Hand-over after the visit to the supermarket chain's wine buyer

They want an own-label waiter's corkscrew: the folding pocket kind, with a two-step lever, a foil knife and a crown-cap lifter. It is for waiters and for the kitchen drawer. Volume is 100,000 a year.

**Has to fit**
- Bottle mouths with an 18.5 mm bore, 27 to 30 mm outside.
- Corks 38 to 49 mm long. A tight one takes 450 N to draw.
- Crown caps 6 mm high and 29 to 32 mm across the skirt, depending on the crimp.

**Targets**
- Folded, no more than 135 x 32 x 17 mm, and no more than 100 g. It lives in an apron pocket.
- A tight cork asks no more than 125 N of the hand, held 95 mm from the lever's pivot.
- A 450 N pull leaves nothing bent.
- The two lifts together raise the cork at least 40 mm. The rest may be pulled by hand.
- Changing steps takes one hand and no more than 5 N, because the other hand holds the bottle.
- Knife and worm stay folded, and stay ready for use, against a 2 N nudge at their tips.
- It gets wine and water on it and is wiped dry, not cared for.
- Cost ex works: €3.50 at most, packing excluded.

**Our side**
We make pressed cutlery and small hardware. Two limits to remember. Our dies can't cut a slot, or leave a limb, narrower than 1.2 times the sheet's thickness. Our wire former flattens wire to 0.4 of its diameter and to no other thickness.

---

**How much lever, and how many lifts**

The handle is a lever that pivots where it is propped on the bottle. The worm hangs close to that pivot and the hand lifts 95 mm out. With the worm a distance a from the pivot, a 450 N cork asks 450a/95 of the hand, so 125 N allows a = 26 mm before friction. A comfortable swing of 70° lifts 2a·sin 35°, or 1.15a. To get 40 mm in one lift I would need a = 35 mm and 165 N, so two steps it is.

I put the worm's rivet 21.9 mm from the lever's. The hand then lifts 104 N, perhaps 110 N with friction, and one swing raises the cork 25 mm. The prop carries the difference, 450 − 104, so about 350 N in compression. Steps at 37.2 and 56.6 mm from the rivet lie 19.4 mm apart. The first lift covers that with some over, and the two together give 19.4 + 25 = 44 mm.

**A first step that gets out of the way**

One rigid prop with two notches is cheapest, but its first notch has to stand proud toward the bottle, and in the second lift the cork comes up just there. A prop with a hinge half way solves that, but its lower half hangs loose and has to be steered onto the lip with a finger.

I choose two sheet levers, nested on one rivet. The long inner one carries the second step. The short outer one carries the first, and a light wire spring holds it back. A finger pushes it 5° inward, which brings its step 3.2 mm proud (37.2 × sin 5°). The load keeps it there during the first lift, and when the handle drops the spring takes it back. I estimate 1.3 to 3.2 N at the finger.

Both levers are channels folded from 1.2 mm stainless 420 and hardened to 42 HRC. Forged or machined levers would spend the cost target on two pieces, while a progressive die makes these complete. It asks for inside radii of 1.8 mm and for side-steps that stay clear of the folds. The outer lever's near end doubles as the cap hook. The nest is 14.8 mm wide and sets the tool's thickness.

**A handle open on both edges**

The worm reaches 60.6 mm from its rivet and the knife 40.3 mm from its pivot, 101 mm end to end. Between the worm's rivet and the tail there are 94 mm. They can't share one edge, so the worm folds into the belly and the knife into the back. A handle folded from one sheet is open on one edge only, so it is out. I stack two 1.5 mm liners on a 2 mm centre layer. The liners are stainless 430, blanked from coil, one blank for both sides.

The centre layer also does the holding. Separate springs for knife and worm would be two more pieces to fit, so I cut two spring arms into the layer, one pressing on each tang. Each tang has flats with rounded corners between them, and turning it lifts the arm over a corner. Our dies need 2.4 mm slots and limbs in 2 mm sheet; the slot above the worm's arm is 2.5 mm. The layer is 420 at 49 HRC, with the arms ground to 1.9 mm so that they run free between the liners. Behind the knife's arm a small fixed spacer of 430 fills the tail.

The arms have to be stiff. The worm's arm lifts 1.6 mm over a corner at about 65 N/mm, so it peaks near 105 N. I accept that, because a softer arm lets the worm flop.

**The worm and its tang**

The worm is 2.8 mm wire of 420, 8.8 mm outside, with a pitch of 7.8 mm and about five turns. The open coil leaves a 3.2 mm core of cork whole. The coil is 36.8 mm long, so all of it can go into a 38 mm cork without breaking through.

I would like to flatten the wire's end into an eye, but our former would make it 0.4 × 2.8 = 1.1 mm thick, loose in a 2 mm slot. So the tang is a separate blank with the wire laser-welded into it. The two are hardened together to 50 HRC and ground to 1.95 mm. The remaining 0.05 mm lets the point wander about 0.5 mm.

The worm's rivet is 2.5 mm cold-drawn stainless 304 in double shear: 450 N over 9.8 mm² is 46 MPa.

**The nose**

The levers have to stay where they are put, yet the short one must move under a light finger. One plain rivet through everything would squeeze all four ears when it is set. So the 3 mm lever rivet has a collar at one end, and at the other a shoulder with a 2 mm tenon. A flanged bush is riveted on the tenon, hard against the shoulder. The inner ears are left a fixed gap of 0.6 mm from each liner, and a bought DIN 137 M3 wave washer in each gap gives the friction. The outer ears turn freely on collar and bush.

**Knife, scales and pins**

The knife is 420 at 53 HRC, 1.9 mm thick, with 17 notches ground into its edge. Open, a shoulder on its tang meets the end of the spring arm, which takes the cutting force.

The scales are moulded black phenolic, 3.9 mm thick. A mould pays at this volume, and wood would need shaping by hand and wouldn't like the wet. They are glued on, with pockets over the hidden liner rivets. Two 3 mm brass pins run through the whole stack, and the rear one is the knife's pivot.

**Putting it together**

1. Weld the worm to its tang; harden, grind and polish them.
2. Stand three liner rivets and the two pins in the lower liner. Lay in the tail spacer and the back spring.
3. With a jig holding the arms back, add the knife and the worm.
4. Put on the upper liner. Set the liner rivets, then the worm's rivet. Glue on the scales.
5. Spring the wire spring into the long lever and slide the short lever over it.
6. Pass both over the nose, slip in the washers, then fit bush and rivet and spin the tenon over.

**Against the brief**

- Folded size: met, about 121 x 27 x 14.8 mm against 135 x 32 x 17.
- Mass: met, about 90 g against 100.
- Bottle mouths: both steps are drawn for the 18.5 mm bore. How they seat on lips 27 and 30 mm outside isn't shown, and has to be drawn out before release.
- Hand force: met by calculation, 104 N plus friction, about 110 N.
- Lift: met by calculation, 44 mm with 70° swings, if the whole coil is in the cork before the second lift. With one turn (7.8 mm) left showing, 40 mm takes the handle to about 50° above level, close to the worm's stop at 52°. The longest corks finish by hand.
- Changing steps: to be tested. I estimate 3.2 N at most.
- Holding against 2 N: to be tested. The worm is the closer case, at an estimated 2.3 N at its point.
- 450 N without bending: met by calculation for the worm's wire and the two rivets, the three places to watch. The worm's weld and the levers' side-steps still have to be worked out. The coil's axis runs through the worm's rivet, so the pull passes 3 mm from the wire all round. With the axis 1.7 mm to one side it would pass up to 4.7 mm away, and if a whole turn of the worm stood out of the cork, the inside of that turn would be at about its yield stress. As it is, that turn sees 3/4.7 of the load, about two thirds of yield. The lever rivet bends at 170 to 220 MPa, depending on where the liners bear, and the worm's rivet at about 185; soft 304 starts to yield at about 205, so both rivets are of cold-drawn 304 that yields at 300 MPa or more. A trial has to show that the rivets still set cleanly and that a 450 N pull leaves nothing bent.
- Crown caps: to be tested. I expect the hook to reach 2.3 mm under a 32 mm skirt, but only 1.0 to 1.6 mm under one crimped to 29 mm. If it slips there, the hook must be redrawn to reach further in.
- Wine and water: every metal piece is stainless or brass. 420 stains sooner than 304 if it is left wet; that is the price of hard edges and springs. Whether wiping dry is enough stays open until a trial with wine and water; if the 420 spots, it needs passivating or a better grade.
- Cost: not costed; every piece and the assembly must be priced against the €3.50 first. The folded levers, the shared liner blank, the cheaper 430 where nothing needs hardening and the moulded scales serve it.

Two more points are mine. The fillet at the root of the worm's arm is strained an estimated 0.53%, and I would like 0.5%. I still have to redraw the arm, longer or with less lift, without losing its hold on the worm. And the knife's pivot has only 0.1 mm of play, so the blade goes onto its pin by hand.

design.py (build123d, millimetres) builds the pieces and their assembly, and ends with product, the parts list, where each made piece names the folder of its shop programs. Its other words: bodies: what moves as one, the first standing still; joins: how the copies of a body hold; joints: a tree, each at 0 in the pose drawn; after: joints that move first; holds_by: the pair that keeps a setting, or hand, or load; flexible: thin and springy; stops: copies that meet at the end of a range; followers: pushed along until they touch; springs: their two ends; order: each copy with the way it comes from, and how far; show: about six seconds of the product at work; stands: false if it is held, hung or bolted down; set: formed after fitting; limbs: a latch, tab or flap that bends as part of its piece; yearly: how many are made in a year; spec: the ratings, loads, sizes and flows of such a product.

FILE: design.py
"""Waiter's corkscrew with a two-step lever, a cap hook and a foil knife."""
from functools import cache
from math import cos, radians, sin, tan

from build123d import *

# Outlines are lists of corners (x, y, radius).

# Handle: origin on the lever rivet, x toward the nose
HANDLE_ANGLE = 48
LINER_T = 1.5
CORE_T = 2
STACK = CORE_T / 2 + LINER_T
WORM_AT, FRONT_PIN_AT, KNIFE_AT = (-21.8, -1.7), (-49.3, 8.3), (-97.7, -0.6)
HANDLE = [(0.6, -4.7, 1.3), (7.6, 0.4, 4), (1.5, 7.3, 14), (-8, 11.5, 48), (-35, 15.1, 140), (-56, 13.6, 60), (-76, 8.7, 70),
          (-96.3, 7.3, 6), (-108, -1, 45), (-116.8, -9.7, 0.8), (-96.8, -8.5, 8), (-86.5, -2.2, 25), (-72, 0.7, 55),
          (-46, -0.7, 25), (-34.5, 0.9, 16), (-21.8, -5.8, 5), (-8.3, 1.4, 9.5)]

# Pins and rivets; the worm's and the levers' rivets are of cold-drawn 304 that yields at 300 MPa or more
PIN_D, PLAY = 3, 0.1
WORM_RIVET_D, LEVER_RIVET_D, LINER_RIVET_D = 2.5, 3, 2  # shanks
PIN_HOLE, WORM_HOLE, NOSE_HOLE, LINER_RIVET_HOLE = (d + PLAY for d in (PIN_D, WORM_RIVET_D, LEVER_RIVET_D, LINER_RIVET_D))
DOME_D, DOME_H, BRIM_D, BRIM_H = 3.7, 0.7, 5, 0.3
# Three rivets under the scales tie the liners; they swell in their holes, and fix back spring and tail spacer without play
SPRING_RIVET_AT, TAIL_RIVETS_AT = (-54.5, 9.7), [(-104.6, -6), (-109.2, -6.3)]
LINER_RIVETS_AT, HEAD_D, HEAD_H = [SPRING_RIVET_AT, *TAIL_RIVETS_AT], 3, 0.5
LINER_HOLES = [(NOSE_HOLE, [(0, 0)]), (WORM_HOLE, [WORM_AT]), (PIN_HOLE, [FRONT_PIN_AT, KNIFE_AT]), (LINER_RIVET_HOLE, LINER_RIVETS_AT)]
SPRING_HOLES = [(NOSE_HOLE, (0, 0)), (PIN_HOLE, FRONT_PIN_AT), (LINER_RIVET_HOLE, SPRING_RIVET_AT)]

# Scales
SCALE_T = 3.9
POCKET_D, POCKET_H = HEAD_D + 0.3, HEAD_H + 0.2  # over the rivets' heads
SCALE_TAIL = [(-115.4, 1.7), (-114.8, 2.2), (-113.6, 2.8), (-112, 3.2), (-110, 3.5), (-107.5, 3.7)]  # (x, thickness)
SCALE_ROWS = SCALE_TAIL + [(x, SCALE_T) for x in (*range(-105, -88, 3), *range(-86, -29, 4))]
CROWN = [(0, 0), (0.005, 0.9), (0.03, 0.98), (0.08, 1.04)]  # Bezier poles of half a section, as parts of width and thickness
FRONT_AT, FRONT_R, FRONT_ROUND = (-57.6, 24), 27.2, 3.5  # the arc of the front end, and the radius on its edge

# Back spring: one arm for the knife and one for the worm, each drawn free, reaching into its tang by its preload
# The knife's arm is blanked bent inward, and lies flush with the liners once the tang lifts it
KNIFE_FLAT, KNIFE_SHOULDER, KNIFE_PRELOAD = 3.2, 2.7, 1
WORM_FLAT, WORM_PRELOAD = 3.2, 1
KNIFE_PAD, ARM_END = KNIFE_AT[1] - KNIFE_FLAT, KNIFE_AT[0] - KNIFE_SHOULDER - 0.2  # the lift draws the end forward to the tang's shoulder
WORM_PAD = WORM_AT[1] + WORM_FLAT - WORM_PRELOAD
KNIFE_ROOT, WORM_ROOT, SAG_POWER = -58, -52.5, 1.8  # the arm's deflection grows with this power of the way from its root
RELIEF, RELIEF_TO = 0.05, (-18, 6)  # ground off both faces behind and below this corner, so that the arms run free
KNIFE_ROOM = [(-120, 20, 0), (-120, -20, 0), (ARM_END, -20, 0), (ARM_END, KNIFE_PAD, 0.3), (-94.4, KNIFE_PAD, 3), (-87, -0.1, 10),
              (-78, 3, 25), (-68, 4.4, 30), (KNIFE_ROOT, 4.8, 5), (KNIFE_ROOT, 20, 0)]
WORM_ROOM = [(-40, -8, 0), (-40, -0.1, 0), (-34, 0.7, 10), (-25.5, WORM_PAD, 5), (-19.5, WORM_PAD, 0.3), (-19.5, 3, 0.5), (-34, 3.3, 30), (-45, 2.2, 20),
             (WORM_ROOT, 3.3, 1.3), (WORM_ROOT, 5.9, 1.1), (-45, 4.7, 20), (-34, 5.8, 30), (-15.3, 5.6, 2), (-17.3, -2.5, 0.5), (-12.5, -1, 0), (-12.5, -8, 0)]

# Tail spacer: the fixed end of the centre layer, behind the knife's arm and under the open blade
TAIL_FRONT = ARM_END - PLAY
TAIL = [(-120, -12, 0), (TAIL_FRONT, -12, 0), (TAIL_FRONT, -6.1, 0.5), (-102.4, -5.8, 1), (-104.2, -2.6, 1.5), (-120, -8.2, 0)]

# Foil knife: origin on its pivot, y toward the tip
KNIFE_T, KNIFE_SHUT, KNIFE_OPEN = 1.9, -73, 90
EDGE = [(1.8, 12.9, 0), (1, 14, 2), (0.4, 24, 150), (0.4, 40.3, 0)]
BEVEL, LAND = 8, 0.1
TEETH, FIRST_TOOTH, TOOTH_PITCH, NOTCH_W, NOTCH_DEPTH = 17, 2.2, 1.4, 0.9, 0.4
NICK, NICK_Z, NICK_ANGLE = [(-3.5, 27.5), (-3.5, 20)], 0.5, 15  # nail nick in the underside
# A flat each for open, half open and shut; the last would seat 3 degrees past shut, and so presses the kick on the arm
KNIFE_TANG = [(-4.7, 3.5, 0.5), (-4.7, KNIFE_SHOULDER, 0.2), (-KNIFE_FLAT, KNIFE_SHOULDER, 0.3), (-KNIFE_FLAT, -KNIFE_FLAT, 1),
              (2.4, -KNIFE_FLAT, 0.7), (3.7, 2, 2)]
KICK = (2.6, 11, 3)
KNIFE = [*KNIFE_TANG, KICK, *EDGE, (-2.4, 36.6, 12), (-5.9, 29.5, 9), (-5.3, 17, 35), (-1.4, 6.2, 1.5)]

# Worm: origin on its rivet, x toward the point
WORM_ANGLE, WORM_SHUT, WORM_OPEN = -105, -69, 67
WORM_SQUARE = -90 - WORM_ANGLE  # the heel's flat holds it here, square to the handle
WIRE_D, COIL_D, PITCH, TURNS, POINT_TURNS = 2.8, 8.8, 7.8, 4.4, 0.32  # the lead-in makes up the fifth turn
COIL_R, COIL_AT = (COIL_D - WIRE_D) / 2, (23.8, 0)  # the coil's axis runs through the rivet, in line with the pull
TIP_D = 0.1
GROOVE_R, GROOVE_DEPTH = 0.5, 0.25
TANG_T, TANG_W, TANG_END = 1.95, 5.2, 12.8
HEEL_R = (1, 0.7)  # the corners toward the pull and toward shut
SHANK_AT, SHANK_END, GROUND_TO = (8.8, (WIRE_D - TANG_W) / 2), 14, 12
LEAD_IN = [(18.5, -1.4, -0.6), (22.4, -1.8, -2.3)]

# Levers: origin on the lever rivet, x toward the steps, y toward the back
LEVER_ANGLE, LEVER_SHUT, LEVER_OPEN, PUSH = -29, -149, 121, -5
SHEET, BEND_R, LEVER_W, ARM_TOP = 1.2, 1.8, 14.8, 2.4
SIDE_PLAY = 0.3  # between the two levers
# Two wave washers on the nose press the inner ears against the rivet's collar and the bush, and hold the levers by friction
WASHER_ID, WASHER_D, WASHER_T, WASHER_GAP = 3.2, 7, 0.5, 0.6  # DIN 137 M3, drawn flat; its waves press in any gap under 0.9
# The bush is riveted against a shoulder, so that setting squeezes nothing; the outer ears turn freely on collar and bush
BUSH_D, BUSH_L, TENON_D = 4, SHEET + SIDE_PLAY, 2
EAR_HOLE, OUTER_EAR_HOLE = LEVER_RIVET_D + 2 * PLAY, BUSH_D + 2 * PLAY
DIMPLE_AT, DIMPLE_D, DIMPLE_H = (5, -1.6), 1.7, WASHER_GAP + 0.04
WALL_Z = (LEVER_W - SHEET) / 2  # middle planes of walls, arms and ears
ARM_Z = WALL_Z - SHEET - SIDE_PLAY
SHOULDER_Z = STACK + WASHER_GAP + SHEET
INNER_EAR_Z, OUTER_EAR_Z = SHOULDER_Z - SHEET / 2, SHOULDER_Z + BUSH_L / 2
BACK_HALF = LEVER_W / 2 - SHEET - BEND_R
SHORT_FOLD = 5.4  # where the wall turns into the back
LONG_FOLD = SHORT_FOLD + SHEET
SHORT_CRANKS = [(6.5, OUTER_EAR_Z), (12.4, WALL_Z)]  # (x, z) of each bend in a wall
LONG_CRANKS = [(8.1, INNER_EAR_Z), (12.8, ARM_Z), (38.2, ARM_Z), (41, WALL_Z)]
# x at both ends of a fold, in even steps from the wall to the back
SHORT_ENDS = [(13.2, 35.7), (13.3, 35.5), (12.6, 35.4), (11.4, 35.4)]  # the near end hooks under a 26 mm crown cap
LONG_ENDS = [(41.7, 57.6), (42.4, 61), (43.2, 63.4), (43.7, 64.3)]
EAR = [(0.5, 4.9, 5), (-5, 4.3, 4.2), (-4.4, -5, 4.4), (8, -3.8, 20), (15, -2.6, 20)]
THROAT = (6.2, ARM_TOP, 6)
RECESS_Y = 1.4  # the arm is cut lower round its far tab, to give the bend room
# The far end of each wall is a step for the lip of a bottle with an 18.5 mm bore
SHORT_WALL = [(SHORT_ENDS[0][0], SHORT_FOLD, 0), (11.5, 3.1, 3), THROAT, *EAR, (37.8, -2.3, 0.8), (SHORT_ENDS[0][1], SHORT_FOLD, 0)]
LONG_WALL = [(LONG_ENDS[0][0], LONG_FOLD, 0), (38.6, 4.6, 1), (36.9, 4.4, 0.6), (36.4, RECESS_Y, 1.5), (29.4, RECESS_Y, 0.6), (29, ARM_TOP, 0.5),
             THROAT, *EAR, (37.5, -2.2, 4), (44, 1.2, 12), (56.7, 1.2, 0.7), (56.1, 6, 0.6), (LONG_ENDS[0][1], LONG_FOLD, 0)]
TONGUE_Y = SHORT_FOLD + BEND_R + SHEET / 2  # the tongue guards the neck, and rests under the long lever's back
TONGUE_KINKS = [(36.3, TONGUE_Y), (39.2, TONGUE_Y + 1.8), (42.8, TONGUE_Y)]
TONGUE = [(SHORT_ENDS[-1][1], 4.1, 0), (40, 4.1, 4), (46.4, 2.8, 1.6)]  # half of it, (x, z, radius)
# Two tabs on each arm, (x, y of the root): the near one locates the spring, the far one stops the push; leaning in, not curled
TABS, TAB_W, TAB_ANGLE = [(16.8, ARM_TOP), (32.4, RECESS_Y)], 3, 40

# Return spring: two safety-pin coils joined by a loop that presses on the short lever's back; the lower half
# Each held leg springs out under the near tab, steps over behind it, and lies on the arm's edge
SPRING_D, SPRING_R, SPRING_COIL_X, SPRING_STEP_X, SPRING_END_X = 0.7, 1.4, 13.3, (19.2, 21.2), 30.6
SPRING_LEG, SPRING_RISE, SPRING_PRELOAD = 15, 5, 11  # the legs of the loop; degrees
SPRING_TURNS, SPRING_PITCH = 2.5 - SPRING_RISE / 360, 0.8
SPRING_Y, SPRING_Z = ARM_TOP + SPRING_D / 2, ARM_Z - 1


def profile(corners):
    with BuildSketch() as sketch:
        Polygon([corner[:2] for corner in corners], align=None)
        for x, y, radius in corners:
            if radius:
                fillet(sketch.vertices().sort_by_distance((x, y))[0], radius)
    return sketch.face() if sketch.face().normal_at().Z > 0 else -sketch.face()


def bevel(edge, z, angle, reach):
    """What a wheel takes off to the left of an edge, from where it rises at height z."""
    slope = tan(radians(angle))
    with BuildPart() as part:
        with BuildSketch(Plane(edge @ 0, x_dir=(edge % 0).rotate(Axis.Z, 90), z_dir=edge % 0)):
            Polygon((-1, z - slope), (reach, z + reach * slope), (-1, z + reach * slope), align=None)
        sweep(path=edge)
    return part.part


def sprung(corners):
    """An outline as the knife's arm bends it when it is free."""
    return [(x, y + KNIFE_PRELOAD * max((x - KNIFE_ROOT) / (KNIFE_AT[0] - KNIFE_ROOT), 0) ** SAG_POWER, r) for x, y, r in corners]


def make_liner():
    with BuildPart() as part:
        with BuildSketch():
            add(profile(HANDLE))
        extrude(amount=LINER_T)
        for d, places in LINER_HOLES:
            with Locations(places):
                Hole(d / 2)
    return part.part


def spring_outline():
    with BuildSketch() as sketch:
        add(profile(sprung(HANDLE)))
        add([profile(sprung(KNIFE_ROOM)), profile(WORM_ROOM)], mode=Mode.SUBTRACT)
    return sketch.face()


def make_back_spring():
    with BuildPart() as part:
        extrude(spring_outline(), amount=CORE_T / 2, both=True)
        for d, place in SPRING_HOLES:
            with Locations(place):
                Hole(d / 2)
        with Locations([(*RELIEF_TO, side * CORE_T / 2) for side in (1, -1)]):
            Box(100, 20, 2 * RELIEF, align=(Align.MAX, Align.MAX, Align.CENTER), mode=Mode.SUBTRACT)
    return part.part


def make_tail_spacer():
    with BuildPart() as part:
        with BuildSketch():
            add(profile(HANDLE))
            add(profile(TAIL), mode=Mode.INTERSECT)
        extrude(amount=CORE_T / 2, both=True)
        with Locations(TAIL_RIVETS_AT):
            Hole(LINER_RIVET_HOLE / 2)
    return part.part


@cache
def make_upper_scale():
    handle = profile(HANDLE)
    poles = CROWN + [(1 - across, up) for across, up in CROWN[::-1]]
    with BuildPart() as part:
        for x, thickness in SCALE_ROWS:
            y0, y1 = sorted(v.Y for v in handle.intersect(Edge.make_line((x, -20), (x, 20))).vertices())
            with BuildSketch(Plane.YZ.offset(x)):
                with BuildLine():
                    Bezier([(y0 + across * (y1 - y0), up * thickness) for across, up in poles])
                    Line((y1, 0), (y0, 0))
                make_face()
        loft()
        with BuildSketch(Plane(FRONT_AT, x_dir=(1, 0, 0), z_dir=(0, -1, 0))):
            add(profile([(FRONT_R + 0.1, -1, 0), (FRONT_R + 15, -1, 0), (FRONT_R + 15, SCALE_T + 1, 0), (FRONT_R - 9, SCALE_T + 1, 0),
                         (FRONT_R - 0.6, SCALE_T - 0.7, FRONT_ROUND)]))
        revolve(axis=Axis(FRONT_AT, (0, 0, -1)), revolution_arc=75, mode=Mode.SUBTRACT)
        with Locations(FRONT_PIN_AT, KNIFE_AT):
            Hole(PIN_HOLE / 2)
        with Locations(LINER_RIVETS_AT):
            Cylinder(POCKET_D / 2, 2 * POCKET_H, mode=Mode.SUBTRACT)
    return part.part


def make_lower_scale():
    # The same face and pin holes as the upper scale
    return mirror(make_upper_scale(), about=Plane.XY)


def knife_edge():
    """The hollow edge from its heel, running out past the tip."""
    with BuildLine() as edge:
        FilletPolyline([corner[:2] for corner in EDGE[:-1]], (EDGE[-1][0], EDGE[-1][1] + 1), radius=[corner[2] for corner in EDGE[1:-1]])
    return edge.wire()


def notches():
    """The three corners of each notch between the teeth."""
    edge = knife_edge()
    places = [(FIRST_TOOTH + i * TOOTH_PITCH) / edge.length for i in range(TEETH)]
    return [[edge @ u + (edge % u).rotate(Axis.Z, 90) * deep + edge % u * along
             for along, deep in ((-NOTCH_W / 2, -0.1), (0, NOTCH_DEPTH), (NOTCH_W / 2, -0.1))] for u in places]


def make_foil_knife():
    wheel, nick = bevel(knife_edge(), LAND / 2, BEVEL, 8), bevel(Edge.make_line(*NICK), NICK_Z, NICK_ANGLE, 3)
    with BuildPart() as part:
        with BuildSketch():
            add(profile(KNIFE))
        extrude(amount=KNIFE_T / 2, both=True)
        Hole(PIN_HOLE / 2)
        add(wheel, mode=Mode.SUBTRACT)
        mirror([wheel, nick], about=Plane.XY, mode=Mode.SUBTRACT)
        with BuildSketch():
            for corners in notches():
                Polygon(corners[::-1], align=None)
        extrude(amount=KNIFE_T, both=True, mode=Mode.SUBTRACT)
    return part.part


def make_worm_tang():
    half, notch_y = TANG_W / 2, SHANK_AT[1] + WIRE_D / 2
    with BuildPart() as part:
        with BuildSketch():
            add(profile([(-WORM_FLAT, half, HEEL_R[0]), (-WORM_FLAT, -half, HEEL_R[1]), (SHANK_AT[0], -half, 0), (SHANK_AT[0], notch_y, 0),
                         (TANG_END, notch_y, 0), (TANG_END, half, 0.5)]))
        extrude(amount=TANG_T / 2, both=True)
        Hole(WORM_HOLE / 2)
    return part.part


def across_coil(turns):
    """The plane across the wire after so many turns of the right-handed coil, with x outward."""
    track = Location(COIL_AT, (0, 90, 0)) * Pos(0, 0, PITCH * turns) * Rot(0, 0, 360 * turns)
    helix = track * Helix(PITCH, PITCH, COIL_R)
    return Plane(helix @ 0, x_dir=Plane(track).x_dir, z_dir=helix % 0)


def make_worm():
    start, coil = across_coil(0), Location(COIL_AT, (0, 90, 0)) * Helix(PITCH, PITCH * TURNS, COIL_R)
    lead_in = Spline((SHANK_END, SHANK_AT[1], 0), *LEAD_IN, start.origin, tangents=((1, 0, 0), start.z_dir))
    with BuildSketch() as wire:
        Circle(WIRE_D / 2)
        with Locations((WIRE_D / 2 - GROOVE_DEPTH + GROOVE_R, 0)):
            Circle(GROOVE_R, mode=Mode.SUBTRACT)
    point = [across_coil(TURNS + POINT_TURNS * i / 8) * scale(wire.face(), 1 - (1 - TIP_D / WIRE_D) * i / 8, about=(0, 0, 0)) for i in range(9)]
    with BuildPart() as part:
        with BuildSketch(Plane.YZ.offset(SHANK_AT[0])), Locations((SHANK_AT[1], 0)):
            Circle(WIRE_D / 2)
        extrude(amount=SHANK_END - SHANK_AT[0])
        with Locations([(GROUND_TO, SHANK_AT[1], side * TANG_T) for side in (1, -1)]):
            Box(GROUND_TO, TANG_W, TANG_T, align=(Align.MAX, Align.CENTER, Align.CENTER), mode=Mode.SUBTRACT)
        sweep(part.faces().sort_by(Axis.X)[-1], path=lead_in)
        sweep(start * wire.face(), path=coil, is_frenet=True)
        loft(point)
    return part.part


def make_wave_washer():
    with BuildPart() as part:
        Cylinder(WASHER_D / 2, WASHER_T, align=(Align.CENTER, Align.CENTER, Align.MIN))
        Hole(WASHER_ID / 2)
    return part.part


def bent_strip(bends):
    """The edge view of a sheet that runs along x through the given bends."""
    with BuildSketch() as sketch:
        with BuildLine():
            FilletPolyline((-10, bends[0][1]), *bends, (70, bends[-1][1]), radius=BEND_R + SHEET / 2)
            offset(amount=SHEET / 2)
        make_face()
    return sketch.sketch


def channel(wall, cranks, ends, fold, hole):
    """A back with two folds and two cranked walls."""
    with BuildPart() as part:
        with BuildSketch(Plane.XZ):
            add(bent_strip(cranks))
        extrude(amount=LEVER_W, both=True)
        with BuildSketch():
            add(profile(wall))
            Circle(hole / 2, mode=Mode.SUBTRACT)
        extrude(amount=LEVER_W, mode=Mode.INTERSECT)
        for i, (x0, x1) in enumerate(ends):
            turn = radians(90 * i / (len(ends) - 1))
            with BuildSketch(Plane((0, fold, BACK_HALF), x_dir=(1, 0, 0), z_dir=(0, -cos(turn), sin(turn)))):
                with Locations((x0, BEND_R)):
                    Rectangle(x1 - x0, SHEET, align=Align.MIN)
        loft()
        with Locations((x0, fold + BEND_R, 0)):
            Box(x1 - x0, SHEET, BACK_HALF, align=Align.MIN)
        mirror(about=Plane.XY)
    return part.part


def make_short_lever():
    with BuildPart() as part:
        with BuildSketch():
            add(bent_strip(TONGUE_KINKS))
        extrude(amount=BACK_HALF, both=True)
        with BuildSketch(Plane.XZ):
            add(profile(TONGUE + [(x, -z, r) for x, z, r in TONGUE[::-1]]))
        extrude(amount=LEVER_W, both=True, mode=Mode.INTERSECT)
        add(channel(SHORT_WALL, SHORT_CRANKS, SHORT_ENDS, SHORT_FOLD, OUTER_EAR_HOLE))
    return part.part


def make_long_lever():
    with BuildPart() as tabs:
        for x, y in TABS:
            with BuildSketch(Plane.XZ.offset(-y)), Locations((x, -ARM_Z)):
                Rectangle(TAB_W, SHEET)
            revolve(axis=Axis((0, y, BEND_R + SHEET / 2 - ARM_Z), (1, 0, 0)), revolution_arc=TAB_ANGLE)
            extrude(tabs.faces(Select.LAST).filter_by(GeomType.PLANE).sort_by(Axis.Y)[-1], amount=SHEET)
        mirror(about=Plane.XY)
    with BuildPart() as part:
        add([channel(LONG_WALL, LONG_CRANKS, LONG_ENDS, LONG_FOLD, EAR_HOLE), tabs.part])
        for z, mode in ((SHOULDER_Z - SHEET, Mode.ADD), (SHOULDER_Z, Mode.SUBTRACT)):
            with Locations(Pos(*DIMPLE_AT, -z), Location((*DIMPLE_AT, z), (180, 0, 0))):
                Cone(DIMPLE_D / 2 + DIMPLE_H, DIMPLE_D / 2, DIMPLE_H, align=(Align.CENTER, Align.CENTER, Align.MIN), mode=mode)
    return part.part


def spring_path():
    """The lower half: held leg, coil, and the loop as far as its middle."""
    coil = Location((SPRING_COIL_X, SPRING_Y + SPRING_R, -SPRING_Z), -90) * Helix(SPRING_PITCH, SPRING_PITCH * SPRING_TURNS, SPRING_R, lefthand=True)
    held = FilletPolyline((SPRING_END_X, SPRING_Y, -ARM_Z), (SPRING_STEP_X[1], SPRING_Y, -ARM_Z), (SPRING_STEP_X[0], SPRING_Y, -SPRING_Z), coil @ 0, radius=SPRING_R)
    corner = coil @ 1 + Vector(SPRING_LEG, 0).rotate(Axis.Z, SPRING_RISE)
    return held, coil, FilletPolyline(coil @ 1, corner, (corner.X, corner.Y, 0), radius=SPRING_R)


def make_return_spring():
    path = Wire([edge for curve in spring_path() for edge in curve.edges()])
    with BuildPart() as part:
        with BuildSketch(Plane(path @ 0, z_dir=path % 0)):
            Circle(SPRING_D / 2)
        sweep(path=path, is_frenet=True)
        mirror(about=Plane.XY)
    return part.part


def make_bush():
    with BuildPart() as part:
        Cylinder(BUSH_D / 2, BUSH_L)
        with Locations((0, 0, (BUSH_L + BRIM_H) / 2)):
            Cylinder(BRIM_D / 2, BRIM_H)
        Hole((TENON_D + PLAY) / 2)
    return part.part

def rivet(side, head_h):
    """The side is a line of (radius, z) from the rim of the lower dome to that of the upper one."""
    with BuildPart() as part:
        with BuildSketch(Plane.XZ):
            with BuildLine():
                Polyline(side)
                axis = Line((0, side[0][1] - head_h), (0, side[-1][1] + head_h))
                TangentArc(axis @ 0, side[0], tangent=(1, 0))
                TangentArc(axis @ 1, side[-1], tangent=(1, 0))
            make_face()
        revolve(axis=Axis.Z)
    return part.part


def plain_rivet(d, head_d, head_h):
    return rivet([(head_d / 2, -STACK), (d / 2, -STACK), (d / 2, STACK), (head_d / 2, STACK)], head_h)

def make_worm_rivet():
    return plain_rivet(WORM_RIVET_D, DOME_D, DOME_H)


def make_liner_rivet():
    return plain_rivet(LINER_RIVET_D, HEAD_D, HEAD_H)


def make_lever_rivet():
    brim, top = SHOULDER_Z + BUSH_L, SHOULDER_Z + BUSH_L + BRIM_H
    steps = [(BRIM_D, -top, -brim), (BUSH_D, -brim, -SHOULDER_Z), (LEVER_RIVET_D, -SHOULDER_Z, SHOULDER_Z), (TENON_D, SHOULDER_Z, top)]
    return rivet([(DOME_D / 2, -top), *((d / 2, z) for d, *ends in steps for z in ends), (DOME_D / 2, top)], DOME_H)


def make_scale_pin():
    with BuildPart() as part:
        Cylinder(PIN_D / 2, 2 * (STACK + SCALE_T))
    return part.part


HANDLE_PLACE = Location((0, 0, LEVER_W / 2), HANDLE_ANGLE)
WORM_PLACE = HANDLE_PLACE * Location(WORM_AT, WORM_ANGLE)
LEVER_PLACE = HANDLE_PLACE * Rot(0, 0, LEVER_ANGLE)

if __name__ == "__main__":
    liner, pin, liner_rivet, washer = make_liner(), make_scale_pin(), make_liner_rivet(), make_wave_washer()
    assembly = Compound(children=[
        *[HANDLE_PLACE * Pos(0, 0, z) * liner for z in (-STACK, CORE_T / 2)],  # Liner
        HANDLE_PLACE * make_back_spring(),  # Back spring-1
        HANDLE_PLACE * make_tail_spacer(),  # Tail spacer-1
        *[HANDLE_PLACE * Pos(hole) * liner_rivet for hole in LINER_RIVETS_AT],  # Liner rivet
        HANDLE_PLACE * Pos(0, 0, -STACK) * make_lower_scale(),  # Lower scale-1
        HANDLE_PLACE * Pos(0, 0, STACK) * make_upper_scale(),  # Upper scale-1
        *[HANDLE_PLACE * Pos(hole) * pin for hole in (FRONT_PIN_AT, KNIFE_AT)],  # Scale pin
        HANDLE_PLACE * Pos(KNIFE_AT) * make_foil_knife(),  # Foil knife-1
        WORM_PLACE * make_worm(),  # Worm-1
        WORM_PLACE * make_worm_tang(),  # Worm tang-1
        WORM_PLACE * make_worm_rivet(),  # Worm rivet-1
        LEVER_PLACE * make_long_lever(),  # Long lever-1
        LEVER_PLACE * make_short_lever(),  # Short lever-1
        LEVER_PLACE * make_return_spring(),  # Return spring-1
        *[LEVER_PLACE * Rot(turn, 0, 0) * Pos(0, 0, STACK) * washer for turn in (180, 0)],  # Wave washer
        LEVER_PLACE * Pos(0, 0, OUTER_EAR_Z) * make_bush(),  # Bush-1
        LEVER_PLACE * make_lever_rivet(),  # Lever rivet-1
    ])


def at(place, *point):
    return list((place * Pos(point)).position)


def way(place, *direction):
    return list((Rot(place.orientation) * Pos(direction)).position)


UP, DOWN = [0, 0, 1], [0, 0, -1]
CORK_PULL, STEP_LOAD = 450, 350  # newtons; the hand lifts the difference
SPRING_LOOP = spring_path()[-1] @ 1

product = {
    "name": "Waiter's corkscrew",
    "yearly": 100000,
    "pieces": {
        "Liner": {"folder": "liner", "material": "stainless steel 430", "finish": "stainless steel"},
        "Back spring": {"folder": "back_spring", "material": "stainless steel 420", "finish": "stainless steel"},
        "Tail spacer": {"folder": "tail_spacer", "material": "stainless steel 430", "finish": "stainless steel"},
        "Liner rivet": {"folder": "liner_rivet", "material": "stainless steel 304", "finish": "stainless steel", "set": True},
        "Upper scale": {"folder": "upper_scale", "material": "bakelite", "finish": "black plastic"},
        "Lower scale": {"folder": "lower_scale", "material": "bakelite", "finish": "black plastic"},
        "Scale pin": {"folder": "scale_pin", "material": "brass C260", "finish": "brass"},
        "Foil knife": {"folder": "foil_knife", "material": "stainless steel 420", "finish": "stainless steel"},
        "Worm": {"folder": "worm", "material": "stainless steel 420", "finish": "polished stainless steel"},
        "Worm tang": {"folder": "worm_tang", "material": "stainless steel 420", "finish": "polished stainless steel"},
        "Worm rivet": {"folder": "worm_rivet", "material": "stainless steel 304", "finish": "polished stainless steel", "set": True},
        "Long lever": {"folder": "long_lever", "material": "stainless steel 420", "finish": "stainless steel"},
        "Short lever": {"folder": "short_lever", "material": "stainless steel 420", "finish": "stainless steel"},
        "Return spring": {"folder": "return_spring", "material": "stainless spring steel 301", "finish": "stainless steel", "flexible": True},
        "Wave washer": {"bought": "DIN137 M3", "material": "stainless spring steel 301", "finish": "stainless steel"},
        "Bush": {"folder": "bush", "material": "stainless steel 304", "finish": "polished stainless steel"},
        "Lever rivet": {"folder": "lever_rivet", "material": "stainless steel 304", "finish": "polished stainless steel", "set": True},
    },
    "bodies": {"handle": ["Liner-1"], "knife": ["Foil knife-1"], "worm": ["Worm-1", "Worm tang-1"],
               "long lever": ["Long lever-1", "Return spring-1", "Wave washer-1", "Wave washer-2", "Bush-1", "Lever rivet-1"], "short lever": ["Short lever-1"]},
    "joins": [["Lower scale-1", "Liner-1", "glue"], ["Upper scale-1", "Liner-2", "glue"],
              *[[f"Scale pin-{i}", f"{side} scale-1", "glue"] for i in (1, 2) for side in ("Lower", "Upper")],
              *[[f"Liner rivet-{i}", "Liner-2", "stake"] for i in (1, 2, 3)],
              ["Worm-1", "Worm tang-1", "weld"], ["Worm rivet-1", "Liner-2", "stake"], ["Lever rivet-1", "Bush-1", "stake"]],
    "joints": [
        {"name": "knife", "type": "hinge", "on": "handle", "moves": "knife", "at": at(HANDLE_PLACE, *KNIFE_AT), "axis": UP,
         "range": [KNIFE_SHUT, KNIFE_OPEN], "holds_by": ["Back spring-1", "Foil knife-1"]},
        {"name": "worm", "type": "hinge", "on": "handle", "moves": "worm", "at": at(HANDLE_PLACE, *WORM_AT), "axis": UP,
         "range": [WORM_SHUT, WORM_OPEN], "holds_by": ["Back spring-1", "Worm tang-1"]},
        {"name": "lever", "type": "hinge", "on": "handle", "moves": "long lever", "at": at(HANDLE_PLACE, 0, 0), "axis": UP,
         "range": [LEVER_SHUT, LEVER_OPEN], "after": {"worm": WORM_SHUT}, "holds_by": ["Wave washer-1", "Liner-1"]},
        {"name": "push", "type": "hinge", "on": "long lever", "moves": "short lever", "at": at(HANDLE_PLACE, 0, 0), "axis": UP, "range": [PUSH, 0]},
    ],
    "limbs": [
        {"name": "knife spring", "of": "Back spring-1", "box": [[-120, -12, -2], [KNIFE_ROOT - 6, 5.5, 2]], "at": at(HANDLE_PLACE, KNIFE_ROOT - 6, 2.4), "axis": UP, "range": [0, 3.4]},
        {"name": "worm spring", "of": "Back spring-1", "box": [[WORM_ROOT + 1.5, -1, -2], [-19, 3.9, 2]], "at": at(HANDLE_PLACE, WORM_ROOT + 1.5, 1.3), "axis": UP, "range": [0, 3.3]},
    ],
    "followers": [{"joint": "knife spring", "between": ["knife spring", "Foil knife-1"], "toward": -1},
                  {"joint": "worm spring", "between": ["worm spring", "Worm tang-1"], "toward": -1}],
    "stops": [
        {"joint": "knife", "at": KNIFE_SHUT, "between": ["Foil knife-1", "knife spring"]},
        {"joint": "knife", "at": KNIFE_OPEN, "between": ["Foil knife-1", "knife spring"]},
        {"joint": "worm", "at": WORM_SHUT, "between": ["Worm-1", "Back spring-1"]},
        {"joint": "worm", "at": WORM_OPEN, "between": ["Worm tang-1", "Back spring-1"]},
        {"joint": "lever", "at": LEVER_SHUT, "between": ["Long lever-1", "Worm-1"]},
        {"joint": "lever", "at": LEVER_OPEN, "between": ["Short lever-1", "Liner-1"]},
        {"joint": "push", "at": PUSH, "between": ["Short lever-1", "Long lever-1"]},
        {"joint": "push", "at": 0, "between": ["Short lever-1", "Long lever-1"]},
    ],
    "springs": [{"copy": "Return spring-1", "from": ["long lever", at(LEVER_PLACE, SPRING_END_X, SPRING_Y, -ARM_Z)],
                 "to": ["short lever", at(LEVER_PLACE, *SPRING_LOOP)]}],
    # A jig holds the spring's arms back, and pilot pins keep worm, washers and nose in line until their rivets go in
    "order": [
        {"group": "worm", "steps": [{"put": ["Worm tang-1"]}, {"put": ["Worm-1"], "from": way(WORM_PLACE, 1, 0), "travel": 10}]},
        {"put": ["Liner-1"]},
        {"put": ["Liner rivet-1", "Liner rivet-2", "Liner rivet-3", "Scale pin-1", "Scale pin-2"], "from": DOWN, "travel": 20},
        {"put": ["Tail spacer-1"], "from": UP, "travel": 20},
        {"put": ["Back spring-1"], "from": UP, "travel": 20},
        {"put": ["Foil knife-1"], "from": UP, "travel": 20},
        {"put": ["@worm"], "from": UP, "travel": 20},
        {"put": ["Liner-2"], "from": UP, "travel": 20},
        {"put": ["Worm rivet-1"], "from": DOWN, "travel": 20},
        {"put": ["Lower scale-1"], "from": DOWN, "travel": 20},
        {"put": ["Upper scale-1"], "from": UP, "travel": 20},
        {"group": "levers", "steps": [
            {"put": ["Long lever-1"]},
            {"put": ["Return spring-1"], "from": way(LEVER_PLACE, 0, 1), "travel": 20},
            {"put": ["Short lever-1"], "from": way(LEVER_PLACE, -1, 0), "travel": 55}]},
        {"put": ["@levers"], "from": way(LEVER_PLACE, 1, 0), "travel": 25},
        {"put": ["Wave washer-1", "Wave washer-2"], "from": way(LEVER_PLACE, -1, -1), "travel": 15},
        {"put": ["Bush-1"], "from": UP, "travel": 20},
        {"put": ["Lever rivet-1"], "from": DOWN, "travel": 20},
    ],
    "show": [
        {"move": {"knife": KNIFE_OPEN}, "seconds": 0.6},
        {"move": {"knife": KNIFE_SHUT}, "seconds": 0.8},
        {"move": {"worm": WORM_SQUARE}, "seconds": 0.4},
        {"move": {"worm": -10, "lever": -86}, "seconds": 0.8},
        {"move": {"push": PUSH}, "seconds": 0.4},
        {"move": {"worm": 50, "lever": -26}, "seconds": 1},
        {"move": {"worm": 0, "lever": -88, "push": 0}, "seconds": 0.6},
        {"move": {"worm": 60, "lever": -20}, "seconds": 0.9},
        {"move": {"worm": WORM_SHUT, "lever": LEVER_SHUT}, "seconds": 1.2},
    ],
    "stands": False,
    "spec": {"grams": 90, "loads": [
        *[{"on": "Worm-1", "newtons": CORK_PULL / 2, "way": way(WORM_PLACE, 1, 0), "at": at(WORM_PLACE, *across_coil(turns).origin)} for turns in (1, 1.5)],
        *[{"on": lever, "newtons": STEP_LOAD / 2, "way": way(LEVER_PLACE, *-Vector(step).normalized()), "at": at(LEVER_PLACE, *step, z)}
          for lever, step in (("Short lever-1", (37.2, 0)), ("Long lever-1", (56.5, 3))) for z in (WALL_Z, -WALL_Z)]]},
}
